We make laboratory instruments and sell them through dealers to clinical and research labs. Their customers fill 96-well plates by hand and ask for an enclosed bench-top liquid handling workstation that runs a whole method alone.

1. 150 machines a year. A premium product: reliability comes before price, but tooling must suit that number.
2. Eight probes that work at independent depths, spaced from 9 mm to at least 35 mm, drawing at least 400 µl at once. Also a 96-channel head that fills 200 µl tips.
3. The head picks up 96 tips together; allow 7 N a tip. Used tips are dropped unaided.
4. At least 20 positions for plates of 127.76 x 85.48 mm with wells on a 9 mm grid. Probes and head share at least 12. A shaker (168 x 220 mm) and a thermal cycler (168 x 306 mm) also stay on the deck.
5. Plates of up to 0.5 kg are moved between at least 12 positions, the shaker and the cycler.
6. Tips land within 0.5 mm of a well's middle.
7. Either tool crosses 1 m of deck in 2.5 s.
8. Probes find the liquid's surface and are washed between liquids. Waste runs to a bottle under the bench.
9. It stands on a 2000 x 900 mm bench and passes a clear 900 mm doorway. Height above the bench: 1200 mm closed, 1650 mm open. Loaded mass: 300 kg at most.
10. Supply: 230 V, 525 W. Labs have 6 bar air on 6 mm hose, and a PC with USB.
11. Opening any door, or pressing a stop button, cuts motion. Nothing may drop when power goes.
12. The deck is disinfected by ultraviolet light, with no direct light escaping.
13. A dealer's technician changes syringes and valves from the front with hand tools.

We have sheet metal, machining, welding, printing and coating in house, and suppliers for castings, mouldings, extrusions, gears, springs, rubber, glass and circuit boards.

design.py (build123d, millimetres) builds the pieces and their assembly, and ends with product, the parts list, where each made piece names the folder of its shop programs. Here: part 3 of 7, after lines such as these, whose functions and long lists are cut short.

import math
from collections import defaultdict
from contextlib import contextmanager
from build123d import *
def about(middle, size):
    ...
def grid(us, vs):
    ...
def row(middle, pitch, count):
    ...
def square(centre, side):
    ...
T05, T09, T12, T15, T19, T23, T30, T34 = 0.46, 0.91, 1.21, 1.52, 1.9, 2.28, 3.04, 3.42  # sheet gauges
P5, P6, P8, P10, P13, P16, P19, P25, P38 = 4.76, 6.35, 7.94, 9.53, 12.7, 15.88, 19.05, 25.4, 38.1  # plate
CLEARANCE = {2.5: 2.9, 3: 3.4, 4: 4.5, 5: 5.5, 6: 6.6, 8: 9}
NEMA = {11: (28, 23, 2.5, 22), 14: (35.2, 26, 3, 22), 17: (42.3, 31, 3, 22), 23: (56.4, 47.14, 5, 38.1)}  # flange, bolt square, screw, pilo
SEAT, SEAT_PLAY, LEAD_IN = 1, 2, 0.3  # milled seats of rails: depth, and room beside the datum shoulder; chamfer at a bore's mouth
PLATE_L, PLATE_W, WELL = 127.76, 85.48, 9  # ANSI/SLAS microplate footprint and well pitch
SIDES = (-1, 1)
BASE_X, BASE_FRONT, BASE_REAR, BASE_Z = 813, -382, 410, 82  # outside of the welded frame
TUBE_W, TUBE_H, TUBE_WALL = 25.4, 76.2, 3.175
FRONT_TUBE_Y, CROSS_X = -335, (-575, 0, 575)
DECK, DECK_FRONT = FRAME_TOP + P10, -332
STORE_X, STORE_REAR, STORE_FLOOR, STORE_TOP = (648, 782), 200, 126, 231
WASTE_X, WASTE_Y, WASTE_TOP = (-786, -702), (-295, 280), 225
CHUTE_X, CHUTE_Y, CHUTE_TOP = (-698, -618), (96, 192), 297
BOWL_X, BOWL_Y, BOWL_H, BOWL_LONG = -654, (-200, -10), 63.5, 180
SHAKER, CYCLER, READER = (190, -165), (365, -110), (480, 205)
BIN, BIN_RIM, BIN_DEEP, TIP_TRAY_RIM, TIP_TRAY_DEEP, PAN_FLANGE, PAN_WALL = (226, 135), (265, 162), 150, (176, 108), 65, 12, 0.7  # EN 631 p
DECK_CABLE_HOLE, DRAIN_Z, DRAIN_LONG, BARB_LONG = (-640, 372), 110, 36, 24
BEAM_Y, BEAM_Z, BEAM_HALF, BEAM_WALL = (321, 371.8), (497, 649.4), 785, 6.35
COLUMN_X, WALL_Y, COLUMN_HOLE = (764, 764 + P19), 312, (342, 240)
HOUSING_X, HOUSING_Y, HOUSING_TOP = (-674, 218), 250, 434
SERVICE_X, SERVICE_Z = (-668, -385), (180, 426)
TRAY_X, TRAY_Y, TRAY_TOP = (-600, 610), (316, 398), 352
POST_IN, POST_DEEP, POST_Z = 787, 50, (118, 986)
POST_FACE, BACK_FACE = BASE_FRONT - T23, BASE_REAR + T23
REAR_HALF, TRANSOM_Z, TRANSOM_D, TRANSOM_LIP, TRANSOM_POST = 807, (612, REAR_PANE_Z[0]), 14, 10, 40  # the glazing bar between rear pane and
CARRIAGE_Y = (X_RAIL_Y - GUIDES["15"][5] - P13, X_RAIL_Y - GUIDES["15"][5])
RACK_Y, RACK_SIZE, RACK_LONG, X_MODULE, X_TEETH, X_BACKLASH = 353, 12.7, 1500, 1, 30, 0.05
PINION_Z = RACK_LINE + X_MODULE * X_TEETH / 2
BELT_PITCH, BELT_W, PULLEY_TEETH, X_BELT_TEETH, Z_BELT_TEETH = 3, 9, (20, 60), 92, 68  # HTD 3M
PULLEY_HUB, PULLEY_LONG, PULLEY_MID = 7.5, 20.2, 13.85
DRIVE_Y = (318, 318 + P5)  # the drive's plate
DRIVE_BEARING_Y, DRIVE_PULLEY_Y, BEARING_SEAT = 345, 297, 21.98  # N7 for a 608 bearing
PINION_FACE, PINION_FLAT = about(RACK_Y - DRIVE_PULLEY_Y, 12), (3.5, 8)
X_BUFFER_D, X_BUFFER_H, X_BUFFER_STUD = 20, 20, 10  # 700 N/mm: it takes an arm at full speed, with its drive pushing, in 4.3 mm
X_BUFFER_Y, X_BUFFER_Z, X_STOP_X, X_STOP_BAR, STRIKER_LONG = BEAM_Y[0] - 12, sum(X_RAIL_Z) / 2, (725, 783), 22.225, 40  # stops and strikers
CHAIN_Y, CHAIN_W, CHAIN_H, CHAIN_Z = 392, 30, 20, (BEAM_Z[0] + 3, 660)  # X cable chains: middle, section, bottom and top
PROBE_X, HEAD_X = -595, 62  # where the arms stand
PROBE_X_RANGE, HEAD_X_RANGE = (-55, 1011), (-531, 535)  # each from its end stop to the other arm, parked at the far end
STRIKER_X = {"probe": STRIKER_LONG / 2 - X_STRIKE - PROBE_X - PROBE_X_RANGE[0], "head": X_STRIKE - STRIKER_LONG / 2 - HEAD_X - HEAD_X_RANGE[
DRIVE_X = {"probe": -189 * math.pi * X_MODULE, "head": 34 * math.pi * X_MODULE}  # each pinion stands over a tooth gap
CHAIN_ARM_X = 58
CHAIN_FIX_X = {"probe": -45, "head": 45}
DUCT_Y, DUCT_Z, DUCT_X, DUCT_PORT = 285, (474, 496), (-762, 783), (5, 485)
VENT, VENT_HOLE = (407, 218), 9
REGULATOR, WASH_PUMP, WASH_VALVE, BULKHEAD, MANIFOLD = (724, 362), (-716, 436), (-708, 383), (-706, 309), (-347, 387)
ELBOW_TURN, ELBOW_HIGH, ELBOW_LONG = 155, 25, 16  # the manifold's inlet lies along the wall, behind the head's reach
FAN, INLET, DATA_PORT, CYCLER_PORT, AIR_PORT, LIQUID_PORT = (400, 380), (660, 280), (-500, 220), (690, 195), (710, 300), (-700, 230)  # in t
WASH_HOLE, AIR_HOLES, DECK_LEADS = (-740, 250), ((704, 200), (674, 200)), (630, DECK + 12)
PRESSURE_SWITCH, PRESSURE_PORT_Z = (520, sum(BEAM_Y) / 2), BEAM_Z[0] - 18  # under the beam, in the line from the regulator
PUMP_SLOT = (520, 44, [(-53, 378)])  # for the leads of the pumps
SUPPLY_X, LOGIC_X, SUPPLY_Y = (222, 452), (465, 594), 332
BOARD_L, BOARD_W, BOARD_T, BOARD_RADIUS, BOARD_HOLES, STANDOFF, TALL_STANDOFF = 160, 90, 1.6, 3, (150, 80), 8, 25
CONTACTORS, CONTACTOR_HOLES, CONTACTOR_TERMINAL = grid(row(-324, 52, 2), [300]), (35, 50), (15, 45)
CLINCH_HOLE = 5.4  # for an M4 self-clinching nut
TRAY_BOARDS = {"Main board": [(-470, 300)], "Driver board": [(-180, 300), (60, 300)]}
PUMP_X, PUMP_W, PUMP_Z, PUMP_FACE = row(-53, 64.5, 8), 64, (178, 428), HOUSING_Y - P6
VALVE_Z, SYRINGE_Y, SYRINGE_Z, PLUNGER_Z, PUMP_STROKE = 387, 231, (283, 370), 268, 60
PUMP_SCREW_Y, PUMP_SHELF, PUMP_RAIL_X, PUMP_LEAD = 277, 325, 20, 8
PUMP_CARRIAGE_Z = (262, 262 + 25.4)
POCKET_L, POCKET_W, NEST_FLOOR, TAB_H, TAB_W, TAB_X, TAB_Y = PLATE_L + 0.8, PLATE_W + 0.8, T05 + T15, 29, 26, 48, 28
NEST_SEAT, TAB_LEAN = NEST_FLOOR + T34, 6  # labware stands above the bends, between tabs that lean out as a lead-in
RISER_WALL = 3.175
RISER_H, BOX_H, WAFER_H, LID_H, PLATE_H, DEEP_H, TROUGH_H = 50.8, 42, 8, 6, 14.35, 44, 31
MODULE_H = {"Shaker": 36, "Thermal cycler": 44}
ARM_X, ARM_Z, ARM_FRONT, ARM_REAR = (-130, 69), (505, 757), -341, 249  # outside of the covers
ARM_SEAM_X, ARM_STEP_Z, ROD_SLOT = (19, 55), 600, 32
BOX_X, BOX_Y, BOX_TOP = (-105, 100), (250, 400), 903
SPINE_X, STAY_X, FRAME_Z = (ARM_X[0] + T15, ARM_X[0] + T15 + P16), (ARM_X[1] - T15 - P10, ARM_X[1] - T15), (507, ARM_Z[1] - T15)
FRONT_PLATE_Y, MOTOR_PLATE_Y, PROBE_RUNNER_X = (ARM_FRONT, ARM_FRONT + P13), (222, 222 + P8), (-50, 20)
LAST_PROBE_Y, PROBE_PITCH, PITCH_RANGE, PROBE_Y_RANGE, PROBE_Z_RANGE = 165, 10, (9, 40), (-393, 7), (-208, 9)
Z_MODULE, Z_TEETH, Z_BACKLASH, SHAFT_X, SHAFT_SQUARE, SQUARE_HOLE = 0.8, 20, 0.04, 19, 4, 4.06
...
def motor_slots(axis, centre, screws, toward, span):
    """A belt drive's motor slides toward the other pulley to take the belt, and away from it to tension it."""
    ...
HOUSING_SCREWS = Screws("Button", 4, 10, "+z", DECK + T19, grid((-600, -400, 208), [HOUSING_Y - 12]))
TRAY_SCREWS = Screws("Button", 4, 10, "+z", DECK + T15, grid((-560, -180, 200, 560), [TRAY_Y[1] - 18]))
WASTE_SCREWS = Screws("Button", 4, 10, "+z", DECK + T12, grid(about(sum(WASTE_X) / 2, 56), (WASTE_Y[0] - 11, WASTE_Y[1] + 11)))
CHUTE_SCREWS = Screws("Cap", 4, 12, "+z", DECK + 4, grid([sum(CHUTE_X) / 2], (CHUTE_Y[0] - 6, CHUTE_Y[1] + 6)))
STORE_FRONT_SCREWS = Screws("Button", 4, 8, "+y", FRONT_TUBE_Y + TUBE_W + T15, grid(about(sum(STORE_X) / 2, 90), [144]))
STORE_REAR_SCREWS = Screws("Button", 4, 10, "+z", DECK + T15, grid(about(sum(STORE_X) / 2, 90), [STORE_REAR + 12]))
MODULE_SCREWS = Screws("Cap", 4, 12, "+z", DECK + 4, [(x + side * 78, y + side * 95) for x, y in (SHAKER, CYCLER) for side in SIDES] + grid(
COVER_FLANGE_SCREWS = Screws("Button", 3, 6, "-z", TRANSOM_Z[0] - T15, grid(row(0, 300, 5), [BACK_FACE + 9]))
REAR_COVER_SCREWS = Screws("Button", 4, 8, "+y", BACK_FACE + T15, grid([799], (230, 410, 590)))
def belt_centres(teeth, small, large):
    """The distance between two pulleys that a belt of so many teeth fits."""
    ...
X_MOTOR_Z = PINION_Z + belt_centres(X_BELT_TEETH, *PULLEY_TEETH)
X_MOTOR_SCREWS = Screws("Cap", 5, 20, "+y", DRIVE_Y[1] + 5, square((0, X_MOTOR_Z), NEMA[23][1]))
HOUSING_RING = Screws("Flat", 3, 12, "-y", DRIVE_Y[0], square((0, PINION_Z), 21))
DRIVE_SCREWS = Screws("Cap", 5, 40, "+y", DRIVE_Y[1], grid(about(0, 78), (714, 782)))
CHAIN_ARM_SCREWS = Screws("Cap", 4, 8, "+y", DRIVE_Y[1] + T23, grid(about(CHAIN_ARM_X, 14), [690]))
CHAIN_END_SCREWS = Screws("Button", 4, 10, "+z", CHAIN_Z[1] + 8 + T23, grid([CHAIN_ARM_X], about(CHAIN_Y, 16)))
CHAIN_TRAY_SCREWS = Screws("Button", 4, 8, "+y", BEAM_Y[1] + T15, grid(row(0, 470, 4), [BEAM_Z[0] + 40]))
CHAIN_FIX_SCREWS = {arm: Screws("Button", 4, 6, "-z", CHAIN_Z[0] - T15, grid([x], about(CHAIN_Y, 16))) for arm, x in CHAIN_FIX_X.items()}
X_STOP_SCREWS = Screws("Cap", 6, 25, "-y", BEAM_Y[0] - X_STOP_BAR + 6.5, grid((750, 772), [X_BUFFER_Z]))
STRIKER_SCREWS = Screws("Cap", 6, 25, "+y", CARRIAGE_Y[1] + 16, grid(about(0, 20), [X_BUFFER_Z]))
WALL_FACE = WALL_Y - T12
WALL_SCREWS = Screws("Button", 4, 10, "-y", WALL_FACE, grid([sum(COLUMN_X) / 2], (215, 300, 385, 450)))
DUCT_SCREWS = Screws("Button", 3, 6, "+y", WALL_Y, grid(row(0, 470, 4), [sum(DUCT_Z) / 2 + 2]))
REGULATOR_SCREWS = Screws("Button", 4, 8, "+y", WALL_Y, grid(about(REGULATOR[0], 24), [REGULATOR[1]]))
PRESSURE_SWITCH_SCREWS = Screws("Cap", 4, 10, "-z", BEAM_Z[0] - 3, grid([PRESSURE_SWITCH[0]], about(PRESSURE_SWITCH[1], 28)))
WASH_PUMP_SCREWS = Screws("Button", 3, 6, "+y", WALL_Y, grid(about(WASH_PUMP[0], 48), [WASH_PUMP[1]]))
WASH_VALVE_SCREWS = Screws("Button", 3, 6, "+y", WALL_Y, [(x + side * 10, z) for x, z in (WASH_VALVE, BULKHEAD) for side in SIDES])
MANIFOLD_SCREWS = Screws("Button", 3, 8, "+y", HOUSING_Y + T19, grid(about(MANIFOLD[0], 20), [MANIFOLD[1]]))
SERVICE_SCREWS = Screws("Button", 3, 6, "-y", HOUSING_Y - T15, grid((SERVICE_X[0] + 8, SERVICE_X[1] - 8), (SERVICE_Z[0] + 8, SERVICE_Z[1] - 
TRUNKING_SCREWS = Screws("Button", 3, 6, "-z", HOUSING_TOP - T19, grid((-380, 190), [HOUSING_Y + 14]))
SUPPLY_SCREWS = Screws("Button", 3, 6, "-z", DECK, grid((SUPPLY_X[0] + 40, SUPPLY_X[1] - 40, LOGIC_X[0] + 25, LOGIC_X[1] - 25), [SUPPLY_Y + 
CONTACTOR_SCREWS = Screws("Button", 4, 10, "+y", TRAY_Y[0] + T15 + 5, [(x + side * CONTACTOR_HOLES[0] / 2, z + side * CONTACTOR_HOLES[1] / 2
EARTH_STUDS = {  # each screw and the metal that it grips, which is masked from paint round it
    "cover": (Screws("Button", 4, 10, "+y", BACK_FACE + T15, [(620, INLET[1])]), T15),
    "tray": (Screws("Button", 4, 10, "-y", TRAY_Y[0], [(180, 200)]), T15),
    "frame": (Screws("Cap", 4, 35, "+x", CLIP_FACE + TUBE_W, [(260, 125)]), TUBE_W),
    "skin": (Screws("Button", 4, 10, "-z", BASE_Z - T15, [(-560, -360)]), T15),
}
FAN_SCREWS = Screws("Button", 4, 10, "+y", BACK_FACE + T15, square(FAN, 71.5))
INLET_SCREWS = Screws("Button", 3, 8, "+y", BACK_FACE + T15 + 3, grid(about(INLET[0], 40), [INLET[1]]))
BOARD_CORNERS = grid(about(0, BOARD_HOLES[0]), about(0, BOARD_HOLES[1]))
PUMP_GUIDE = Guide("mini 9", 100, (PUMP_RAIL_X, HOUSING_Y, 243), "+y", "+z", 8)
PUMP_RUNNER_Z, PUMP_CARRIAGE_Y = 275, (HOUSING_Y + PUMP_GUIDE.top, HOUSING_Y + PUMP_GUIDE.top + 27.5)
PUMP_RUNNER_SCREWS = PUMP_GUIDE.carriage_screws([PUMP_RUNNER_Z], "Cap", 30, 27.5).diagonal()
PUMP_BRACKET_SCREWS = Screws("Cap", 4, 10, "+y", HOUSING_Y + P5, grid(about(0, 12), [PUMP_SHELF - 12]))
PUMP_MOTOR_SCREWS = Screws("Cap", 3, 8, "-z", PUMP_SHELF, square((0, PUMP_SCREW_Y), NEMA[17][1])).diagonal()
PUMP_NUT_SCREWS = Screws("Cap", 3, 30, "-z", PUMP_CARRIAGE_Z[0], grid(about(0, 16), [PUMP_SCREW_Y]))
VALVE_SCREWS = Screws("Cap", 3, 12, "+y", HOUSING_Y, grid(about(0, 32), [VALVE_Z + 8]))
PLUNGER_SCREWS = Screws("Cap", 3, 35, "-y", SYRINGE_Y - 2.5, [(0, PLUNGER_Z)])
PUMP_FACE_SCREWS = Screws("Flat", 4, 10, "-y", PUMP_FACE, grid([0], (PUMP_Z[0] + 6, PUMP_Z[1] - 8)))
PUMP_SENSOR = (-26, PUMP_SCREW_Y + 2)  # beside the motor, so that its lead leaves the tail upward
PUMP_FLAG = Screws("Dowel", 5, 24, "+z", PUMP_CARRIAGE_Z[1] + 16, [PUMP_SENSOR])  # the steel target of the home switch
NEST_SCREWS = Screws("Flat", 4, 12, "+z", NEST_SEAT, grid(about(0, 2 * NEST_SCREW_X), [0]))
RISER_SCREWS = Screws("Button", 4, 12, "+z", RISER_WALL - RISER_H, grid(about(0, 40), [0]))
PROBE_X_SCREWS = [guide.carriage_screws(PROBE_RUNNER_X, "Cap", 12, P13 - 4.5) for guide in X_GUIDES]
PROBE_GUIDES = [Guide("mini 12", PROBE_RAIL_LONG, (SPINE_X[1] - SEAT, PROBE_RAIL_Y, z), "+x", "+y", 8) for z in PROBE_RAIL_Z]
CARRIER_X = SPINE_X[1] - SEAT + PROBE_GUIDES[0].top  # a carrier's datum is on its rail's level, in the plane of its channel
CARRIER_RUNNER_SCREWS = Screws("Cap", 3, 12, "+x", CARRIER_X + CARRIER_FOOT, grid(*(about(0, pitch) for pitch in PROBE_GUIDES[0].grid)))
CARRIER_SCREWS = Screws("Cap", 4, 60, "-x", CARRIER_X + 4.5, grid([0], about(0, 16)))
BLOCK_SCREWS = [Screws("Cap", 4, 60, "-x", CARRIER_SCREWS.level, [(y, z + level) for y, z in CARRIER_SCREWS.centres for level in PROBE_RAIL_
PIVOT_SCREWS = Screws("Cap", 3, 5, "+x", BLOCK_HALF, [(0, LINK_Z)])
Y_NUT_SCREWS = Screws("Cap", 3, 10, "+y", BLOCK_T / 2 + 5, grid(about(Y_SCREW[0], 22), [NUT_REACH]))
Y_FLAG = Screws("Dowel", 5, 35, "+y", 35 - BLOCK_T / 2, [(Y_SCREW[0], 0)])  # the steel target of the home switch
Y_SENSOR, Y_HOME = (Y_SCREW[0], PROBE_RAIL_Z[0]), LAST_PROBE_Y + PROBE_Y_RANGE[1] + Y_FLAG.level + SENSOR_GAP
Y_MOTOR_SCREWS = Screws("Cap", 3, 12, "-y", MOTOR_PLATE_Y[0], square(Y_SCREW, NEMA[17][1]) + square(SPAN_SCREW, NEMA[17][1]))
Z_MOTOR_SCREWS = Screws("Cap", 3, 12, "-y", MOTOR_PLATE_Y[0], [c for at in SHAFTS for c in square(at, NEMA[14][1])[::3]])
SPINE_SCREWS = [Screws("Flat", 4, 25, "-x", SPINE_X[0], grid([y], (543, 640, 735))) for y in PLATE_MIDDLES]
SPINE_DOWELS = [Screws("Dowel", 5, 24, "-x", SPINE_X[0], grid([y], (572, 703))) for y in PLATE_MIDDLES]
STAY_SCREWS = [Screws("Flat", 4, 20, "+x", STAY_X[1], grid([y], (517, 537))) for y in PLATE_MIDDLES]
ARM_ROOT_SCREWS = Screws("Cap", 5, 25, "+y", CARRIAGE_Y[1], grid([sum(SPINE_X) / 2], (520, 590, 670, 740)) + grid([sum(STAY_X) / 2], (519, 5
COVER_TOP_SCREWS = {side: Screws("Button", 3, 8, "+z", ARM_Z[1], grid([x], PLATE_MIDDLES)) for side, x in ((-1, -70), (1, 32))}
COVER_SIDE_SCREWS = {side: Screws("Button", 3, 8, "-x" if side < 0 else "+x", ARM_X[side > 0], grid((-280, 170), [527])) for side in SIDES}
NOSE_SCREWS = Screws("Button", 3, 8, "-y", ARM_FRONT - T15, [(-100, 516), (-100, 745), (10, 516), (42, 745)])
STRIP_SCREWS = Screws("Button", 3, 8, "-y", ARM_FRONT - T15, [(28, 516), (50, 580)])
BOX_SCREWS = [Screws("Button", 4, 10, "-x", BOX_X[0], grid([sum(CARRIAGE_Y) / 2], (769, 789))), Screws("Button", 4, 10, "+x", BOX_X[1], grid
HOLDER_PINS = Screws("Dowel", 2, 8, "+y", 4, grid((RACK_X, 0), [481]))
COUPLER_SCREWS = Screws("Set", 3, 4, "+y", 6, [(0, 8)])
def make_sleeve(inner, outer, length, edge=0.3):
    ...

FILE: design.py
def make_x_stop():
    with BuildPart() as stop:
        block(X_STOP_X, (BEAM_Y[0] - X_STOP_BAR, BEAM_Y[0]), about(X_BUFFER_Z, X_STOP_BAR))
        clear(X_STOP_SCREWS, sunk=7)
        bore("x", 6, [(X_BUFFER_Y, X_BUFFER_Z)], (X_STOP_X[0], X_STOP_X[0] + X_BUFFER_STUD + 3.5))
    return stop.part


def make_x_striker():  # meets an end buffer, and is the steel target of the home switch
    with BuildPart() as striker:
        block(about(0, STRIKER_LONG), (CARRIAGE_Y[1], CARRIAGE_Y[1] + P25), about(X_BUFFER_Z, P25))
        clear(STRIKER_SCREWS, sunk=10)
    return striker.part


def make_drive_plate():
    with BuildPart() as plate:
        prism("y", [(-72, 656), (72, 656), (72, 702), (48, 720), (48, 791), (-48, 791), (-48, 720), (-72, 702)], DRIVE_Y, radius=4)
        motor_slots("y", (0, X_MOTOR_Z), X_MOTOR_SCREWS, -1, DRIVE_Y)
        bore("y", 18, [(0, PINION_Z)], DRIVE_Y)
        clear(HOUSING_RING, DRIVE_SCREWS)
        tap(*CHAIN_ARM_SCREWS.both())
    return plate.part


def make_bearing_housing():  # two 608 bearings
    long, seat = DRIVE_BEARING_Y - DRIVE_Y[1], BEARING_SEAT / 2
    with BuildPart() as housing:
        turned([(11.4, 0), (18.5, 0), (19, 0.5), (19, long - 0.5), (18.5, long), (11.4, long), (seat, long - 0.4), (seat, long - 7), (9.5, long - 7), (9.5, 7), (seat, 7), (seat, 0.4)])
        bore("z", 3, square((0, 0), 21), (0, 9.5))
    return housing.part


def make_drive_pinion():  # cut on its shaft; z = 0 is the shaft's end
    shoulder = DRIVE_BEARING_Y - DRIVE_PULLEY_Y
    with BuildPart() as pinion:
        turned([(0, 0), (3.5, 0), (4, 0.5), (4, PULLEY_LONG), (4.003, PULLEY_LONG + 0.5), (4.003, shoulder), (5.5, shoulder), (5.5, PINION_FACE[0]), (0, PINION_FACE[0])])
        pad("z", involute(X_MODULE, X_TEETH, X_BACKLASH), PINION_FACE)
        block(about(0, 8), (PINION_FLAT[0], 4), (0, PINION_FLAT[1]), CUT)  # flat for the pulley's set screw
    return pinion.part


def make_pulley(teeth):
    r, hub = teeth * BELT_PITCH / (2 * math.pi) - 0.38, 8 if teeth < 30 else 12
    with BuildPart() as pulley:
        turned([(4, 0), (hub, 0), (hub, PULLEY_HUB), (r + 2.3, PULLEY_HUB), (r + 2.3, PULLEY_HUB + 1.2), (r, PULLEY_HUB + 1.2), (r, PULLEY_LONG - 1.2), (r + 2.3, PULLEY_LONG - 1.2), (r + 2.3, PULLEY_LONG), (4, PULLEY_LONG)])
        bore("z", 2, [tuple(at.position)[:2] for at in PolarLocations(r - 0.28, teeth)], (PULLEY_HUB + 1.2, PULLEY_LONG - 1.2))
        bore("y", 4, [(0, PULLEY_HUB / 2)], (0, hub))
    return pulley.part


def make_belt(teeth, first, second):
    """A toothed belt round a pulley at the origin and a second, no larger one on +x."""
    r1, r2, centres = first * BELT_PITCH / (2 * math.pi), second * BELT_PITCH / (2 * math.pi), belt_centres(teeth, second, first)
    wrap, run = math.pi / 2 + math.asin((r1 - r2) / centres), math.sqrt(centres**2 - (r1 - r2) ** 2)

    def on_belt(s, out):
        turn = s / r1 if s < r1 * wrap else wrap + max(s - r1 * wrap - run, 0) / r2
        gone = min(max(s - r1 * wrap, 0), run) / run
        r = r1 + (r2 - r1) * gone + out
        return centres * gone - r * math.cos(turn), r * math.sin(turn)

    def loop(out):
        a, b = on_belt(r1 * wrap, out), on_belt(r1 * wrap + run, out)
        return Wire([Edge.make_three_point_arc((a[0], -a[1]), (-r1 - out, 0), a), Edge.make_line(a, b), Edge.make_three_point_arc(b, (centres + r2 + out, 0), (b[0], -b[1])), Edge.make_line((b[0], -b[1]), (a[0], -a[1]))])

    half = [on_belt(k * BELT_PITCH, -0.6) for k in range(teeth // 2 + 1)]
    with BuildPart() as belt:
        pad("z", Face(loop(0.8), [loop(-0.38)]), about(0, BELT_W))
        boss("z", 1.7, half + [(x, -y) for x, y in half[1:-1]], about(0, BELT_W))
    return belt.part


def make_chain_tray():
    with BuildPart() as tray:
        fold("x", [(BEAM_Y[1], BEAM_Z[0] + 50), (BEAM_Y[1], CHAIN_Z[0] - T15), (BASE_REAR - 1, CHAIN_Z[0] - T15)], T15, about(0, 2 * COLUMN_X[0] - 6))
        clear(CHAIN_TRAY_SCREWS, *CHAIN_FIX_SCREWS.values())
        panel("z", about(sum(CHAIN_FIX_X.values()) / 2, 56), about(CHAIN_Y, 26), (CHAIN_Z[0] - T15, CHAIN_Z[0]), CUT, 4)
    return tray.part


def make_chain_arm():
    with BuildPart() as arm:
        fold("x", [(DRIVE_Y[1], 698), (DRIVE_Y[1], CHAIN_Z[1] + 8), (CHAIN_Y + CHAIN_W / 2, CHAIN_Z[1] + 8)], T23, about(CHAIN_ARM_X, 26))
        clear(CHAIN_ARM_SCREWS, CHAIN_END_SCREWS)
    return arm.part


def chain(wide, high, rise, lower, upper):
    """A cable chain in the xz plane: the bend lies toward -x of x = 0, the runs go to +x, `lower` and `upper` long."""
    def band(inset):
        r, m = rise / 2 - inset, rise / 2
        inner = r - high + 2 * inset
        with BuildSketch(mode=Mode.PRIVATE) as side:
            with BuildLine():
                Polyline((0, m - inner), (lower, m - inner), (lower, m - r), (0, m - r))
                ThreePointArc((0, m - r), (-r, m), (0, m + r))
                Polyline((0, m + r), (upper, m + r), (upper, m + inner), (0, m + inner))
                ThreePointArc((0, m + inner), (-inner, m), (0, m - inner))
            make_face()
        return side.sketch

    radius, link = (rise - high) / 2, 1.3 * high
    bend = round(math.pi * radius / link)
    joints = [Pos(x * link, 0, high / 2) for x in range(1, int((lower - 25) / link) + 1)] + [Pos(x * link, 0, rise - high / 2) for x in range(1, int((upper - 25) / link) + 1)]
    joints += [Pos(0, 0, rise / 2) * Rot(0, 180 * k / bend, 0) * Pos(0, 0, -radius) for k in range(bend + 1)]
    pad("y", band(0), about(0, wide))
    pad("y", band(1.8), about(0, wide - 6), CUT)
    with Locations(*joints):
        Box(0.55 * link, wide - 6, high + 4, mode=CUT)  # open between the cross bars
        with Locations((0, -wide / 2, 0), (0, wide / 2, 0)):
            Cylinder(0.25 * high, 2, rotation=(90, 0, 0), mode=CUT)  # pivots


def x_chain_runs(arm):
    """Where the bend of an arm's chain stands, which way its runs go, and their lengths."""
    way, (low, high) = (1, PROBE_X_RANGE) if arm == "probe" else (-1, HEAD_X_RANGE)
    lower = 20 + (high if way > 0 else -low) / 2
    bend = CHAIN_FIX_X[arm] + way * (10 - lower)
    return bend, way, lower, way * (DRIVE_X[arm] - bend) + CHAIN_ARM_X + 10


def make_x_chain(arm):
    _, _, lower, upper = x_chain_runs(arm)
    rise = CHAIN_Z[1] - CHAIN_Z[0]
    with BuildPart() as links:
        chain(CHAIN_W, CHAIN_H, rise, lower, upper)
        block((lower - 20, lower), about(0, CHAIN_W), (0, 5))  # fixed end
        bore("z", 4, grid([lower - 10], about(0, 16)), (0, 5))
    return links.part


def make_chain_bracket():  # the moving end
    with BuildPart() as bracket:
        block(about(CHAIN_ARM_X, 20), about(CHAIN_Y, CHAIN_W), (CHAIN_Z[1], CHAIN_Z[1] + 8))
        tap(CHAIN_END_SCREWS)
    return bracket.part


# ================================ Rear wall, electrics and liquid supply ================================
def make_rear_wall():
    through, pitch = (WALL_FACE, WALL_Y), VENT_HOLE + 2
    vents = [(x, z) for k, z in enumerate(row(VENT[1], pitch * math.cos(math.radians(30)), 9)) for x in row(VENT[0], pitch, 34 - k % 2)]
    with BuildPart() as wall:
        panel("y", about(0, 2 * COLUMN_X[1]), (DECK + 0.5, BEAM_Z[0] - 0.5), through, radius=2)
        bore("y", 30, [WASH_PUMP], through)
        bore("y", 10, [WASH_VALVE, BULKHEAD], through)
        bore("y", 14, [DECK_LEADS, WASH_HOLE, *AIR_HOLES], through)
        pad("y", slot_field(*PUMP_SLOT), through, CUT)
        bore("y", 15, [DUCT_PORT], through)  # probe tubes
        clear(*WALL_SCREWS.both(), DUCT_SCREWS, REGULATOR_SCREWS, WASH_PUMP_SCREWS, WASH_VALVE_SCREWS)
        bore("y", VENT_HOLE, vents, through)
    return wall.part


def make_tube_duct():
    with BuildPart() as duct:
        fold("x", [(DUCT_Y, DUCT_Z[1]), (DUCT_Y, DUCT_Z[0]), (WALL_FACE, DUCT_Z[0]), (WALL_FACE, DUCT_Z[1])], T15, DUCT_X)
        bore("y", 14, [DUCT_PORT], (WALL_FACE - T15, WALL_FACE))
        bore("z", 6, grid(PUMP_X, [(DUCT_Y + WALL_FACE) / 2]), (DUCT_Z[0], DUCT_Z[0] + T15))
        tap(DUCT_SCREWS)
    return duct.part

def make_pump_housing():
    back, inner = WALL_FACE - 0.5, (HOUSING_X[0] + 2 * T19 + 0.5, HOUSING_X[1] - 2 * T19 - 0.5)
    with BuildPart() as housing:
        fold("x", [(back, HOUSING_TOP), (HOUSING_Y, HOUSING_TOP), (HOUSING_Y, DECK + T19), (HOUSING_Y - 22, DECK + T19)], T19, inner)
        fold("z", [(HOUSING_X[0], back), (HOUSING_X[0], HOUSING_Y), (HOUSING_X[1], HOUSING_Y), (HOUSING_X[1], back)], T19, (DECK + 2 * T19 + 0.5, HOUSING_TOP - 2 * T19 - 0.5))
        panel("y", (PUMP_X[0] - PUMP_W / 2 + 0.3, PUMP_X[-1] + PUMP_W / 2 - 0.3), (PUMP_Z[0] + 12, PUMP_Z[1] - 16), (HOUSING_Y, HOUSING_Y + T19), CUT, 2)
        bore("y", 4, [(x, z) for x in PUMP_X for _, z in PUMP_FACE_SCREWS.centres], (HOUSING_Y, HOUSING_Y + T19))
        panel("y", (SERVICE_X[0] + 16, SERVICE_X[1] - 16), (SERVICE_Z[0] + 16, SERVICE_Z[1] - 16), (HOUSING_Y, HOUSING_Y + T19), CUT, 4)
        clear(HOUSING_SCREWS, MANIFOLD_SCREWS, TRUNKING_SCREWS)
        tap(SERVICE_SCREWS)
    return housing.part


def make_service_plate():
    with BuildPart() as plate:
        panel("y", SERVICE_X, SERVICE_Z, (HOUSING_Y - T15, HOUSING_Y), radius=2)
        clear(SERVICE_SCREWS)
    return plate.part


def make_trunking():
    x, top = HOUSING_X[1], HOUSING_TOP
    with BuildPart() as trunking:
        prism("y", [(-420, top), (x + 0.5, top), (x + 0.5, DECK + 2), (x + 11, DECK + 2), (x + 11, top + 6), (-420, top + 6)], about(HOUSING_Y + 12, 20))
        tap(TRUNKING_SCREWS)
    return trunking.part


def make_manifold():
    with BuildPart() as manifold:
        boss("z", 36, [(0, 0)], (0, 18))
        boss("z", 11, [(0, 0)], (18, ELBOW_HIGH + 6))
        with Locations(Rot(0, 0, ELBOW_TURN) * Pos(ELBOW_LONG / 2, 0, ELBOW_HIGH)):
            Cylinder(5, ELBOW_LONG, rotation=(0, 90, 0))
        with Locations((0, 0, 10)), PolarLocations(22, 8, 22.5):
            Cylinder(4, 12, rotation=(0, 90, 0))  # 1/4-28 fittings
        bore("z", 3, grid(about(0, 20), [0]), (0, 8))
    return manifold.part


def make_wash_pump():
    with BuildPart() as pump:
        panel("z", about(0, 60), about(0, 44), (0, 6), radius=6)
        turned([(0, -52), (14, -52), (14, 0), (20, 0), (20, 6), (27, 6), (27, 28), (24, 31), (17, 31), (17, 28), (7, 28), (7, 32), (0, 32)])
        boss("y", 7, grid(about(0, 30), [17]), (-32, 0))
        bore("z", 3, grid(about(0, 48), [0]), (0, 6))
    return pump.part


def make_wash_valve():  # the common port is in front; the upper one opens to the pump, the left one to the bypass
    with BuildPart() as valve:
        panel("z", about(0, 34), about(0, 26), (0, 24), radius=3)
        boss("x", 9, [(0, 13)], (-28, 0))
        boss("y", 9, [(7, 17)], (0, 16))
        boss("z", 9, [(0, 0)], (24, 30))
        bore("z", 3, grid(about(0, 20), [0]), (0, 7))
    return valve.part


def make_air_regulator():
    x, y, z = REGULATOR[0], WALL_FACE - 24, REGULATOR[1]
    with BuildPart() as regulator:
        panel("z", about(x, 40), (y - 20, WALL_FACE), about(z, 30), radius=3)
        boss("z", 30, [(x, y)], (z + 15, z + 50))  # setting knob
        boss("z", 33, [(x, y)], (z - 62, z - 15))  # filter bowl
        boss("z", 12, [(x, y)], (z - 76, z - 62))
        boss("x", 11, [(y, z)], (x - 40, x + 32))  # 6 mm push-in ports
        boss("x", 34, [(y, z)], (x - 54, x - 40))  # gauge
        tap(REGULATOR_SCREWS)
    return regulator.part


def make_pressure_switch():
    (x, y), top = PRESSURE_SWITCH, BEAM_Z[0]
    with BuildPart() as switch:
        panel("z", about(x, 16), about(y, 38), (PRESSURE_SWITCH_SCREWS.level, top), radius=3)
        panel("z", about(x, 24), about(y, 16), (top - 26, top), radius=2)
        boss("x", 9, [(y, PRESSURE_PORT_Z)], about(x, 40))  # 4 mm push-in ports
        bore("x", 3, [(y, PRESSURE_PORT_Z)], about(x, 40))
        clear(PRESSURE_SWITCH_SCREWS)
    return switch.part


def make_electronics_tray():
    holes = [(x + u, z + v) for centres in TRAY_BOARDS.values() for x, z in centres for u, v in BOARD_CORNERS]
    upright = (TRAY_Y[0], TRAY_Y[0] + T15)
    with BuildPart() as tray:
        fold("x", [(TRAY_Y[0], TRAY_TOP), (TRAY_Y[0], DECK), (TRAY_Y[1], DECK)], T15, TRAY_X)
        block((SUPPLY_X[0] - 8, TRAY_X[1]), upright, (DECK + 12, TRAY_TOP), CUT)  # air passes from the vent field over the supplies
        bore("y", 3, holes, upright)
        clear(TRAY_SCREWS, SUPPLY_SCREWS, EARTH_STUDS["tray"][0])
        bore("y", CLINCH_HOLE, CONTACTOR_SCREWS.centres, upright)
    return tray.part


def make_supply(xs, deep, high):
    floor = DECK + T15
    with BuildPart() as supply:
        block(xs, (SUPPLY_Y, SUPPLY_Y + deep), (floor, floor + high))
        block((xs[1] - 14, xs[1]), (SUPPLY_Y + 14, SUPPLY_Y + deep), (floor + 8, floor + high - 8), CUT)  # terminals
        tap(SUPPLY_SCREWS)
    return supply.part


def make_clinch_nut():
    with BuildPart() as nut:
        turned([(2, -0.9), (CLINCH_HOLE / 2, -0.9), (CLINCH_HOLE / 2, 0), (3.95, 0), (3.95, 2), (2, 2)])
    return nut.part


def make_contactor():
    (wide, long), (reach, shoulder) = CONTACTOR_HOLES, CONTACTOR_TERMINAL
    with BuildPart() as contactor:
        for half, top in ((29, 5), (reach + 5, shoulder), (11, 57)):
            block(about(0, 45), about(0, 2 * half), (0, top))
        bore("z", CLEARANCE[4], grid(about(0, wide), about(0, long)), (0, 5))
    return contactor.part


def make_board():
    with BuildPart() as board:
        panel("z", about(0, BOARD_L), about(0, BOARD_W), (0, BOARD_T), radius=BOARD_RADIUS)
        bore("z", 3.2, BOARD_CORNERS, (0, BOARD_T))
    return board.part


def make_standoff(high, stud):
    with BuildPart() as standoff:
        polygons("z", 6, 5.5, [(0, 0)], (0, high))
        boss("z", 3, [(0, 0)], (-stud, 0))
        bore("z", 3, [(0, 0)], (high - 6, high))
    return standoff.part


def make_rear_cover():
    through = (BACK_FACE, BACK_FACE + T15)
    with BuildPart() as cover:
        fold("x", [(BACK_FACE, POST_Z[0] + 2), (BACK_FACE, TRANSOM_Z[0]), (BACK_FACE + TRANSOM_D, TRANSOM_Z[0])], T15, about(0, 2 * REAR_HALF))
        pad("y", Sketch([slot_field(2 * math.sqrt(38**2 - u**2), 5, [(FAN[0] + u, FAN[1])], 90).face() for u in row(0, 8, 9)]), through, CUT)
        panel("y", about(INLET[0], 28.4), about(INLET[1], 32.4), through, CUT, 2)
        bore("y", 22.3, [DATA_PORT, CYCLER_PORT], through)
        bore("y", 14.3, [AIR_PORT, LIQUID_PORT], through)
        clear(*REAR_COVER_SCREWS.both(), COVER_FLANGE_SCREWS, FAN_SCREWS, EARTH_STUDS["cover"][0])
        tap(INLET_SCREWS)
    return cover.part


def make_fan():
    with BuildPart() as fan:
        panel("z", about(0, 80), about(0, 80), (0, 25), radius=4)
        bore("z", 76, [(0, 0)], (0, 25))
        boss("z", 32, [(0, 0)], (0, 24))
        with Locations((0, 0, 13)), PolarLocations(26, 7):
            Box(22, 20, 1.2, rotation=(40, 0, 0))
        block(about(0, 78), about(0, 4), (0, 2))
        bore("z", 4, square((0, 0), 71.5), (0, 25))
    return fan.part


def make_mains_inlet():  # IEC 60320 C14
    with BuildPart() as inlet:
        panel("z", about(0, 50), about(0, 36), (0, 3), radius=6)
        panel("z", about(0, 28), about(0, 32), (-38, 0), radius=2)
        prism("z", [(-12, -3), (12, -3), (12, 9), (8, 13), (-8, 13), (-12, 9)], (-12, 3), CUT)
        for x, y in ((-7, 3), (0, 7), (7, 3)):
            block(about(x, 2), about(y, 4), (-12, 0))
        bore("z", CLEARANCE[3], grid(about(0, 40), [0]), (0, 3))
    return inlet.part


def make_port(d, opening, deep, long=22):  # a bulkhead fitting
    with BuildPart() as port:
        turned([(0, -long), (d / 2, -long), (d / 2, 0), (d / 2 + 2.5, 0), (d / 2 + 2.5, 4), (0, 4)])
        bore("z", opening, [(0, 0)], (4 - deep, 4))
    return port.part


# ================================ Syringe pump ================================
def make_pump_face():
    through = (PUMP_FACE, HOUSING_Y)
    with BuildPart() as face:
        panel("y", about(0, PUMP_W), PUMP_Z, through, radius=1)
        pad("y", slot_field(PUMP_STROKE + 11, 9, [(0, PLUNGER_Z - PUMP_STROKE / 2)], 90), through, CUT)
        bore("y", 24.5, [(0, VALVE_Z)], through)
        clear(VALVE_SCREWS, PUMP_FACE_SCREWS)
        tap(PUMP_GUIDE.screws, PUMP_BRACKET_SCREWS)
    return face.part


def make_pump_bracket():
    y, z = HOUSING_Y, PUMP_SHELF + P5
    with BuildPart() as bracket:
        prism("x", [(y, z), (y + 50.8, z), (y + 50.8, z - P5), (y + P5, z - P5), (y + P5, z - 25.4), (y, z - 25.4)], about(0, PUMP_W - 2))
        bore("z", NEMA[17][3] + 0.5, [(0, PUMP_SCREW_Y)], (PUMP_SHELF, z))
        bore("z", 5, [PUMP_SENSOR], (PUMP_SHELF, z))
        clear(PUMP_BRACKET_SCREWS, PUMP_MOTOR_SCREWS)
    return bracket.part


def make_pump_carriage():
    with BuildPart() as carriage:
        block(about(0, PUMP_W - 2), PUMP_CARRIAGE_Y, PUMP_CARRIAGE_Z)
        bore("z", 10.5, [(0, PUMP_SCREW_Y)], PUMP_CARRIAGE_Z)
        clear(PUMP_NUT_SCREWS, PUMP_RUNNER_SCREWS)
        tap(PLUNGER_SCREWS, through=3)
        ream(PUMP_FLAG)
    return carriage.part


def make_valve():  # three 1/4-28 ports and the syringe's port below
    y, z = SYRINGE_Y, VALVE_Z
    with BuildPart() as valve:
        panel("y", about(0, 40), about(z + 8, 9), (PUMP_FACE - 6, PUMP_FACE), radius=4)
        polygons("y", 4, 24, [(0, z)], (y - 9, PUMP_FACE), turn=0)
        boss("y", 14, [(0, z)], (y - 11, y))
        boss("y", 24, [(0, z)], (PUMP_FACE, HOUSING_Y + 34))  # actuator
        boss("x", 8, [(y, z)], about(0, 50))
        boss("z", 8, [(0, y)], (z, z + 24))
        boss("z", 11, [(0, y)], (SYRINGE_Z[1], z))
        bore("z", 6.35, [(0, y)], (SYRINGE_Z[1], SYRINGE_Z[1] + 7))
        bore("z", 1.5, [(0, y)], (SYRINGE_Z[1], z + 24))
        bore("x", 1.5, [(y, z)], about(0, 50))
        bore("y", 3, VALVE_SCREWS.centres, (PUMP_FACE - 6, PUMP_FACE))
    return valve.part


def make_syringe():  # 500 microlitres over the stroke
    low, top = SYRINGE_Z
    with BuildPart() as barrel:
        turned([(1.63, low), (4.5, low), (4.5, low + 6), (3.8, low + 6), (3.8, top - 12), (5.2, top - 12), (5.2, top), (3.175, top), (3.175, top + 6), (0.75, top + 6), (0.75, top - 8), (1.63, top - 8)])
    return barrel.part


def make_plunger():
    top = SYRINGE_Z[1] - 9
    with BuildPart() as plunger:
        turned([(0, PLUNGER_Z), (1.3, PLUNGER_Z), (1.3, top - 6), (1.6, top - 6), (1.6, top), (0, top)])
        panel("y", about(0, 9), (PLUNGER_Z - 5, PLUNGER_Z + 11), about(0, 5), radius=2)
        bore("y", CLEARANCE[3], [(0, PLUNGER_Z)], about(0, 5))
    return plunger.part

# ================================ Deck fittings ================================
def make_nest():
    slope, floor = math.tan(math.radians(TAB_LEAN)), (T05, NEST_FLOOR)
    x, y = (size / 2 + T15 - (NEST_SEAT - T05) * slope for size in (POCKET_L, POCKET_W))
    with BuildPart() as nest:
        block(about(0, 2 * (x - 2 * T15)), about(0, 2 * (y - 2 * T15)), floor)
        for axis, foot, middle, wide in (("x", y, TAB_X, TAB_W), ("y", x, TAB_Y, TAB_W - 6)):
            top = foot + (TAB_H - T05) * slope
            for side in SIDES:
                fold(axis, [(-top, TAB_H), (-foot, T05), (foot, T05), (top, TAB_H)], T15, about(side * middle, wide))
            for side, end in grid(SIDES, SIDES):
                tab = Plane(spot(axis, (end * (foot + 16 * slope), T05 + 16), side * middle), x_dir=WAYS["+" + axis], z_dir=spot(axis, (end, -slope), 0))
                with BuildSketch(tab):
                    RectangleRounded(wide - 7, 18, 2)
                extrude(amount=3, both=True, mode=CUT)
        for side in SIDES:
            panel("z", about(0, FINGER_W + 9), about(side * y, 22), floor, CUT, 3)  # room for the gripper's fingers
        clear(NEST_SCREWS)
    return nest.part


def make_nest_seat():  # carries the labware's skirt
    through = (NEST_FLOOR, NEST_SEAT)
    with BuildPart() as seat:
        panel("z", about(0, POCKET_L), about(0, POCKET_W), through, radius=1)
        for u, v in grid(SIDES, SIDES):
            panel("z", about(u * TAB_X, TAB_W + 1), about(v * POCKET_W / 2, 6), through, CUT, 1)
            panel("z", about(u * POCKET_L / 2, 6), about(v * TAB_Y, TAB_W - 5), through, CUT, 1)
        panel("z", about(0, 74), about(0, 64), through, CUT, 6)
        clear(NEST_SCREWS)
    return seat.part


def make_nest_spring():
    """Four leaves that reach through the nest's windows and centre the plate."""
    out, touch = POCKET_W / 2 + 4, PLATE_W / 2 + T05
    leaf = [(out, 0), (out, 8), (touch, 15), (touch + 3, 21)]
    with BuildPart() as spring:
        for side in SIDES:
            fold("x", [(0, 0)] + leaf, T05, about(side * TAB_X, 16))
        mirror(about=Plane.XZ)
        block(about(0, 2 * TAB_X), about(0, 24), (0, T05))
        clear(NEST_SCREWS)
    return spring.part


def make_riser():
    with BuildPart() as riser:
        box_section("x", about(0, 76.2), (-RISER_H, 0), RISER_WALL, about(0, PLATE_L))
        clear(RISER_SCREWS)
        bore("z", 9, RISER_SCREWS.centres, (-RISER_WALL, 0))  # its screws go in through these, under the nest
        tap(NEST_SCREWS)
    return riser.part


def labware(high):
    """A skirted block of the ANSI/SLAS footprint."""
    panel("z", about(0, PLATE_L), about(0, PLATE_W), (0, high), radius=3)
    block(about(0, PLATE_L - 12), about(0, PLATE_W - 12), (0, min(4.5, high - 3)), CUT)


def make_microplate(high):
    with BuildPart() as plate:
        labware(high)
        bore("z", 7, CHANNELS, (5.5, high))
    return plate.part


def make_tip_wafer(high, hole):
    with BuildPart() as wafer:
        labware(WAFER_H)
        if high:
            boss("z", 6.5, CHANNELS, (WAFER_H, WAFER_H + high))
        bore("z", hole, CHANNELS, (0, WAFER_H + high))
    return wafer.part


def make_tip_box():
    with BuildPart() as box:
        labware(BOX_H)
        block(about(0, PLATE_L - 7), about(0, PLATE_W - 7), (6, BOX_H), CUT)
        for side in SIDES:
            panel("y", about(0, 56), (10, BOX_H - 8), about(side * PLATE_W / 2, 3), CUT, 4)
    return box.part


def make_box_lid():
    with BuildPart() as lid:
        labware(LID_H)
    return lid.part


def make_trough():
    with BuildPart() as trough:
        labware(TROUGH_H)
        for x in row(0, 30.5, 4):
            block(about(x, 29), about(0, PLATE_W - 7), (6, TROUGH_H), CUT)
    return trough.part


def make_waste_cover():
    (front, rear), top = WASTE_Y, (WASTE_TOP - T12, WASTE_TOP)
    with BuildPart() as cover:
        fold("x", [(front - 18, DECK), (front + T12, DECK), (front + T12, top[0]), (rear - T12, top[0]), (rear - T12, DECK), (rear + 18, DECK)], T12, (WASTE_X[0] + 3, WASTE_X[1] - 3))
        fold("y", [(WASTE_X[0], DECK + 3), (WASTE_X[0], WASTE_TOP), (WASTE_X[1], WASTE_TOP), (WASTE_X[1], DECK + 3)], T12, (front + 3, rear - 3))
        clear(WASTE_SCREWS)
    return cover.part


def make_tip_chute():
    x, y, wide, long = sum(CHUTE_X) / 2, sum(CHUTE_Y) / 2, CHUTE_X[1] - CHUTE_X[0], CHUTE_Y[1] - CHUTE_Y[0]
    with BuildPart() as chute:
        for wall, mode in ((0, Mode.ADD), (3, CUT)):
            for z, inset in ((DECK, 8), (CHUTE_TOP, 0)):
                with BuildSketch(Plane((x, y, z))):
                    RectangleRounded(wide - 2 * (wall + inset), long - 2 * (wall + inset), 8 - wall)
            loft(mode=mode)
        for side in SIDES:
            panel("z", about(x, 30), (y + side * (long / 2 - 10), y + side * (long / 2 + 13)), (DECK, DECK + 4), radius=1)
        clear(CHUTE_SCREWS)
    return chute.part


def make_pan(rim, deep):  # hangs by its rim on z = 0
    with BuildPart() as pan:
        panel("z", about(0, rim[0]), about(0, rim[1]), (0, PAN_WALL), radius=12)
        for wall, mode in ((0, Mode.ADD), (PAN_WALL, CUT)):
            for z, inset in ((wall - deep, PAN_FLANGE + 0.05 * deep), (PAN_WALL, PAN_FLANGE)):
                with BuildSketch(Plane.XY.offset(z)):
                    RectangleRounded(rim[0] - 2 * (wall + inset), rim[1] - 2 * (wall + inset), 15 - wall)
            loft(mode=mode)
    return pan.part


def make_wash_bowl():
    with BuildPart() as bowl:
        panel("z", about(0, 76), about(0, BOWL_LONG), (0, BOWL_H), radius=4)
        panel("z", (-32, 8), about(0, BOWL_LONG - 12), (BOWL_H - 36, BOWL_H), CUT, 8)  # waste trough
        panel("z", (-32, 32), about(0, BOWL_LONG - 12), (BOWL_H - 12, BOWL_H), CUT, 8)  # the wells overflow into it
        bore("z", 9, grid([22], row(0, 2 * WELL, 8)), (BOWL_H - 40, BOWL_H))  # wash wells
        bore("z", 10, [(0, 0)], (0, BOWL_H - 36))  # M10 x 1 for the drain
        bore("z", 4, grid([0], about(0, 120)), (0, 13))
    return bowl.part


def make_drain_barb():  # z = 0 is its sealing face
    with BuildPart() as barb:
        turned([(2.3, -BARB_LONG), (2.8, -BARB_LONG), (3.5, 5 - BARB_LONG), (3, 5 - BARB_LONG), (3, 0), (5, 0), (5, 8), (2.3, 8)])
        polygons("z", 6, 14, [(0, 0)], (-6, 0))
        bore("z", 4.6, [(0, 0)], (-6, 0))
    return barb.part


def make_tip_store():
    front = FRONT_TUBE_Y + TUBE_W
    with BuildPart() as store:
        fold("x", [(front, STORE_TOP), (front, STORE_FLOOR), (STORE_REAR, STORE_FLOOR), (STORE_REAR, DECK), (STORE_REAR + 22, DECK)], T15, (STORE_X[0] + 3.5, STORE_X[1] - 3.5))
        fold("y", [(STORE_X[0], STORE_TOP - 25), (STORE_X[0], STORE_FLOOR), (STORE_X[1], STORE_FLOOR), (STORE_X[1], STORE_TOP - 25)], T15, (front + 3.5, STORE_REAR - 3.5))
        panel("y", about(sum(STORE_X) / 2, 84), (DECK + 14, STORE_TOP - 16), (front, front + T15), CUT, 5)
        clear(STORE_FRONT_SCREWS, STORE_REAR_SCREWS)
    return store.part


def make_module(name, centre, long):
    x, y = centre
    with BuildPart() as module:
        panel("z", about(x, 168), about(y, 210), (DECK, DECK + 4), radius=5)
        panel("z", about(x, 144), about(y, long), (DECK, DECK + MODULE_H[name]), radius=6)
        clear(MODULE_SCREWS)
    return module.part


def make_cycler_drawer():
    x, front = CYCLER[0], CYCLER[1] - 150
    with BuildPart() as drawer:
        block(about(x, 146), (front - 6, front), (DECK + 10, DECK + MODULE_H["Thermal cycler"] + 6))
        block(about(x, 132), (front, front + 110), (DECK + MODULE_H["Thermal cycler"], DECK + MODULE_H["Thermal cycler"] + 6))
        bore("y", 5, grid(row(x + 40, 10, 4), [DECK + 22]), (front - 6, front - 4))
    return drawer.part


def make_barcode_reader():
    x, y = READER
    with BuildPart() as reader:
        panel("z", about(x, 86), about(y, 30), (DECK, DECK + 4), radius=4)
        block(about(x, 58), about(y, 24), (DECK, DECK + 58))
        panel("y", (x - 26, x + 28), (DECK + 58, DECK + 86), about(y, 30), radius=5)
        panel("y", (x - 18, x + 6), (DECK + 64, DECK + 80), (y - 15, y - 13), CUT, 2)
        clear(MODULE_SCREWS)
    return reader.part

# ================================ Probe arm ================================
def make_probe_carriage_plate():
    left, right = BOX_X[0] + T15, BOX_X[1] - T15
    with BuildPart() as plate:
        prism("y", [(SPINE_X[0], ARM_Z[0]), (right, ARM_Z[0]), (right, 800), (left, 800), (left, 751), (SPINE_X[0], 751)], CARRIAGE_Y, radius=5, only=[2, 3, 4])
        panel("y", (-105, -60), (660, 735), CARRIAGE_Y, CUT, 10)
        clear(*PROBE_X_SCREWS, sunk=5)
        clear(ARM_ROOT_SCREWS)
        tap(DRIVE_SCREWS.moved(DRIVE_X["probe"] - PROBE_X), *BOX_SCREWS)
        tap(STRIKER_SCREWS.moved(STRIKER_X["probe"]), through=2)
    return plate.part


def make_spine():
    span = (ARM_FRONT, CARRIAGE_Y[0])
    with BuildPart() as spine:
        block(SPINE_X, span, (FRAME_Z[0], FRAME_Z[1] - 2))
        for y, z in grid(row(-55, 130, 4), PROBE_RAIL_Z[:3]):
            panel("x", about(y, 110), (z + 13, z + 43), SPINE_X, CUT, 12)
        for z, guide in zip(PROBE_RAIL_Z, PROBE_GUIDES):
            block((SPINE_X[1] - SEAT, SPINE_X[1]), span, seat_limits(z, guide.width), CUT)
        clear(*SPINE_SCREWS)
        ream(*SPINE_DOWELS)
        tap(ARM_ROOT_SCREWS, COVER_SIDE_SCREWS[-1], *(guide.screws for guide in PROBE_GUIDES))
    return spine.part


def make_stay():
    with BuildPart() as stay:
        block(STAY_X, (ARM_FRONT, CARRIAGE_Y[0]), (FRAME_Z[0], FRAME_Z[0] + 50.8))
        clear(*STAY_SCREWS)
        tap(COVER_SIDE_SCREWS[1], through=6)
        tap(ARM_ROOT_SCREWS)
    return stay.part


def make_front_plate():
    inner = FRONT_PLATE_Y[1]
    with BuildPart() as plate:
        block((SPINE_X[1], STAY_X[0]), FRONT_PLATE_Y, FRAME_Z)
        bore("y", 9, SHAFTS + [Y_SCREW, SPAN_SCREW], (inner - 8, inner))
        lead_in(9, "+y", inner, SHAFTS + [Y_SCREW, SPAN_SCREW])
        ream(SPINE_DOWELS[0])
        tap(SPINE_SCREWS[0], STAY_SCREWS[0], *COVER_TOP_SCREWS.values())
        tap(NOSE_SCREWS, STRIP_SCREWS, through=6)
    return plate.part


def make_motor_plate():
    with BuildPart() as plate:
        block((SPINE_X[1], STAY_X[0]), MOTOR_PLATE_Y, FRAME_Z)
        bore("y", NEMA[14][3] + 0.2, SHAFTS + [Y_SCREW, SPAN_SCREW], MOTOR_PLATE_Y)
        bore("y", 5, [Y_SENSOR], MOTOR_PLATE_Y)
        bore("y", 12, [(SLEEVE_X[-1], SLEEVE_Z[-1])], MOTOR_PLATE_Y)
        ream(SPINE_DOWELS[1])
        clear(Y_MOTOR_SCREWS, Z_MOTOR_SCREWS)
        tap(SPINE_SCREWS[1], STAY_SCREWS[1], *COVER_TOP_SCREWS.values())
    return plate.part


def carrier(top):
    """A T that joins a runner to the edge of its channel's block."""
    foot, heights = CARRIER_X + CARRIER_FOOT, (-CARRIER_H / 2, top)
    block((CARRIER_X, foot), about(0, CARRIER_W), heights)
    block((foot, -BLOCK_HALF), about(0, BLOCK_T), heights)
    clear(CARRIER_RUNNER_SCREWS)
    clear(CARRIER_SCREWS, sunk=4.5)


def make_channel_carrier():
    with BuildPart() as tee:
        carrier(CARRIER_H / 2)
    return tee.part


def make_sled():  # the carrier of the first or the last channel, with a seat for its lead nut
    with BuildPart() as sled:
        carrier(NUT_REACH + 12)
        bore("y", 16.5, [(Y_SCREW[0], NUT_REACH)], about(0, BLOCK_T))
        tap(Y_NUT_SCREWS, through=2)
        ream(Y_FLAG)
    return sled.part


def make_channel_block():
    """Any of the four pockets takes the pinion, and either edge a carrier."""
    half, through, (low, top), (left, right) = BLOCK_T / 2, about(0, BLOCK_T), BLOCK_Z, HOLDER_X
    with BuildPart() as body:
        prism("y", [(-BLOCK_HALF, low), (left, low), (left, NOSE_Z), (right, NOSE_Z), (right, low), (BLOCK_HALF, low), (BLOCK_HALF, NOTCH[1]), NOTCH, (NOTCH[0], top), (-BLOCK_HALF, top)], through, radius=3.5, only=[1, 4, 7])
        panel("y", (RACK_X - 3.6, TUBE_D / 2 + 1), (low + BLOCK_LAND, top - BLOCK_LAND), (-half, half - KEEPER_T), CUT, 3.5)
        bore("y", POCKET_D, SHAFTS[:4], (POCKET_FLOOR, half))
        bore("y", HUB_D, SHAFTS, through)
        for d, x, relief in ((RACK_D, RACK_X, 0.4), (TUBE_D, 0, 0.8)):
            bore("z", d + relief, [(x, 0)], (NOSE_Z, top))
            for way, mouth, inward in (("-z", NOSE_Z, 1), ("+z", top, -1)):
                bore("z", d + 2 * BUSH_WALL, [(x, 0)], (mouth, mouth + inward * (BUSH_LONG + 0.5)))
                lead_in(d + 2 * BUSH_WALL, way, mouth, [(x, 0)])
        bore("x", 5, [(0, DRAG_Z)], (0, NOTCH[0]))
        tap(BLOCK_SCREWS[0].mirrored(), BLOCK_SCREWS[1], *PIVOT_SCREWS.both())
    return body.part


def make_probe_bush(d):  # its bore as pressed in
    return make_sleeve(d + 0.03, d + 2 * BUSH_WALL + 0.04, BUSH_LONG, 0.2)


def make_drag_plunger():  # presses on the probe's tube, so that a probe stays up without power; z = 0 is the nose of its body
    with BuildPart() as plunger:
        sleeve(0, 5, 18)
        boss("z", 2.4, [(0, 0)], (TUBE_D / 2 - 0.01 - DRAG_X, 0))
        polygons("z", 6, 1.5, [(0, 0)], (16, 18), CUT)
    return plunger.part


def make_probe_pinion():
    end = BLOCK_T / 2 - 0.1
    with BuildPart() as pinion:
        pad("z", involute(Z_MODULE, Z_TEETH, Z_BACKLASH), Z_FACE)
        boss("z", HUB_D - 0.05, [(0, 0)], (-end, end))
        panel("z", about(0, SQUARE_HOLE), about(0, SQUARE_HOLE), (-end, end), CUT)
    return pinion.part

def make_pinion_keeper():
    r = POCKET_D / 2 + 0.02
    with BuildPart() as keeper:
        turned([(HUB_D / 2, 0), (r - 0.2, 0), (r, 0.2), (r, KEEPER_T), (HUB_D / 2, KEEPER_T)])
    return keeper.part


def make_probe_rack():
    with BuildPart() as rack:
        boss("z", RACK_D - 0.02, [(RACK_X, 0)], RACK_Z)
        teeth = [(-v, u) for u, v in rack_teeth(Z_MODULE, RACK_GAPS, RACK_PITCH_X, Z_BACKLASH, 1.2 * Z_MODULE)]
        pad("y", outline(teeth + [(-SHAFT_X, teeth[-1][1]), (-SHAFT_X, teeth[0][1])]), about(0, RACK_D), CUT)
        bore("y", HOLDER_PINS.d, HOLDER_PINS.centres[:1], about(0, RACK_D))
    return rack.part


def make_probe_tube():  # keeps the rack from turning
    with BuildPart() as tube:
        boss("z", TUBE_D - 0.02, [(0, 0)], RACK_Z)
        bore("z", 3.1, [(0, 0)], RACK_Z)
        bore("y", HOLDER_PINS.d, HOLDER_PINS.centres[1:], about(0, TUBE_D))
    return tube.part


def make_probe_holder():
    """Insulates the probe from the machine, for level sensing. Its horn meets the block's nose when the probe homes."""
    (left, right), (low, top), horn = HOLDER_X, HOLDER_Z, NOSE_Z - PROBE_Z_RANGE[1] - 0.3
    with BuildPart() as holder:
        prism("y", [(left, low), (right, low), (right, horn), (right - HORN_W, horn), (right - HORN_W, top), (left, top)], about(0, HOLDER_T), radius=3.5, only=[4])
        bore("z", RACK_D + 0.1, [(RACK_X, 0)], (RACK_Z[0], top))
        bore("z", TUBE_D + 0.1, [(0, 0)], (RACK_Z[0], top))
        bore("z", 4.1, [(EJECTOR_X, 0)], HOLDER_Z)
        bore("z", 5, [(0, 0)], (low, SEAL_FLOOR))  # the adapter squeezes its O-ring on this floor
        bore("z", PASSAGE, [(0, 0)], (low, PORT_Z + 1))
        bore("x", 5, [(0, PORT_Z)], (PORT_FLOOR, right))  # flat-bottomed M5 port for the tube's ferrule
        bore("x", 1.2, [(0, PORT_Z)], (0, right))
        bore("y", HOLDER_PINS.d, HOLDER_PINS.centres, about(0, HOLDER_T))
    return holder.part


def make_tube_fitting():  # nut and ferrule on the FEP tube; z = 0 is the ferrule's face
    with BuildPart() as fitting:
        turned([(0.5, 0), (1.75, 0), (1.75, 1.5), (2.5, 1.5), (2.5, 9), (3.5, 9), (3.5, 16), (1, 16), (1, 0.4), (0.5, 0.4)])
    return fitting.part


def make_sensing_tag():  # the level-sensing wire is crimped into it
    with BuildPart() as tag:
        boss("z", 8, [(0, 0)], (-TAG_T, 0))
        block((0, 10), about(0, 2.4), (-TAG_T, 0))
        boss("x", 2.6, [(0, -1.4)], (9, 14))
        bore("z", 5.3, [(0, 0)], (-TAG_T, 0))
    return tag.part


def make_tip_adapter():  # thick-walled tube: its cone takes a disposable tip, and its upper end is threaded M5
    low, top = ADAPTER_Z
    with BuildPart() as adapter:
        turned([(1, low), (2.1, low), (2.5, low + CONE_LONG), (2.5, top - 0.4), (2.1, top), (1, top)])
    return adapter.part


def make_ejector_foot():
    through = (EJECTOR_TOP - P5, EJECTOR_TOP)
    with BuildPart() as foot:
        panel("z", (HOLDER_X[0] + 1, 5.5), about(0, HOLDER_T), through, radius=2)
        bore("z", 6.4, [(0, 0)], through)
        bore("z", 3, [(EJECTOR_X, 0)], through)
    return foot.part


def make_ejector_sleeve():  # pushes the tip off its cone
    with BuildPart() as tube:
        boss("z", 6.35, [(0, 0)], (EJECTOR_LOW, EJECTOR_TOP))
        bore("z", 5.15, [(0, 0)], (EJECTOR_LOW, EJECTOR_TOP))
    return tube.part


def make_ejector_spring():
    with BuildPart() as spring:
        boss("z", EJECTOR_COIL, [(0, 0)], (0, EJECTOR_SPRING_Z[1] - EJECTOR_SPRING_Z[0]))
        bore("z", EJECTOR_COIL - 2 * EJECTOR_WIRE, [(0, 0)], (0, EJECTOR_SPRING_Z[1] - EJECTOR_SPRING_Z[0]))
    return spring.part


def make_needle():
    with BuildPart() as needle:
        boss("z", 1.9, [(0, 0)], (NEEDLE_Z, ADAPTER_Z[0] + 12))
        bore("z", 0.9, [(0, 0)], (NEEDLE_Z, ADAPTER_Z[0] + 12))
    return needle.part


def make_square_shaft():
    with BuildPart() as shaft:
        block(about(0, SHAFT_SQUARE), SHAFT_Y, about(0, SHAFT_SQUARE))
    return shaft.part


def make_coupler():  # z = 0 is the motor's end
    long = COUPLER_Y[1] - COUPLER_Y[0]
    with BuildPart() as coupler:
        sleeve(0, 12, long)
        bore("z", 5, [(0, 0)], (0, COUPLER_Y[1] - SHAFT_Y[1]))
        panel("z", about(0, SQUARE_HOLE), about(0, SQUARE_HOLE), (0, long), CUT)
        bore("y", 3, COUPLER_SCREWS.centres, (0, 6))
    return coupler.part


def make_shaft_journal():
    with BuildPart() as journal:
        sleeve(0, 8.95, 7)
        panel("z", about(0, SQUARE_HOLE), about(0, SQUARE_HOLE), (0, 7), CUT)
    return journal.part


def make_span_link(ends, inner):
    """A link of the lazy tongs."""
    with BuildPart() as link:
        pad("z", slot_field(len(ends) * LINK_ARM + LINK_W, LINK_W, [(sum(ends) * LINK_ARM / 2, 0)]), (0, T19))
        bore("z", LINK_EYE, [(0, 0)], (0, T19))
        bore("z", 3 if inner else LINK_EYE, [(end * LINK_ARM, 0) for end in ends], (0, T19))
    return link.part


def make_arm_cover(side):
    x = ARM_X[side > 0]
    with BuildPart() as cover:
        fold("y", [(x, ARM_Z[0]), (x, ARM_Z[1]), (side * ROD_SLOT / 2, ARM_Z[1])], T15, (ARM_FRONT, ARM_REAR))
        clear(COVER_TOP_SCREWS[side], COVER_SIDE_SCREWS[side])
    return cover.part


def make_arm_nose():
    with BuildPart() as nose:
        prism("y", [(ARM_X[0], ARM_Z[0]), (ARM_SEAM_X[0], ARM_Z[0]), (ARM_SEAM_X[0], ARM_STEP_Z), (ARM_SEAM_X[1], ARM_STEP_Z), (ARM_SEAM_X[1], ARM_Z[1]), (ARM_X[0], ARM_Z[1])], (ARM_FRONT - T15, ARM_FRONT), radius=2)
        clear(NOSE_SCREWS)
    return nose.part
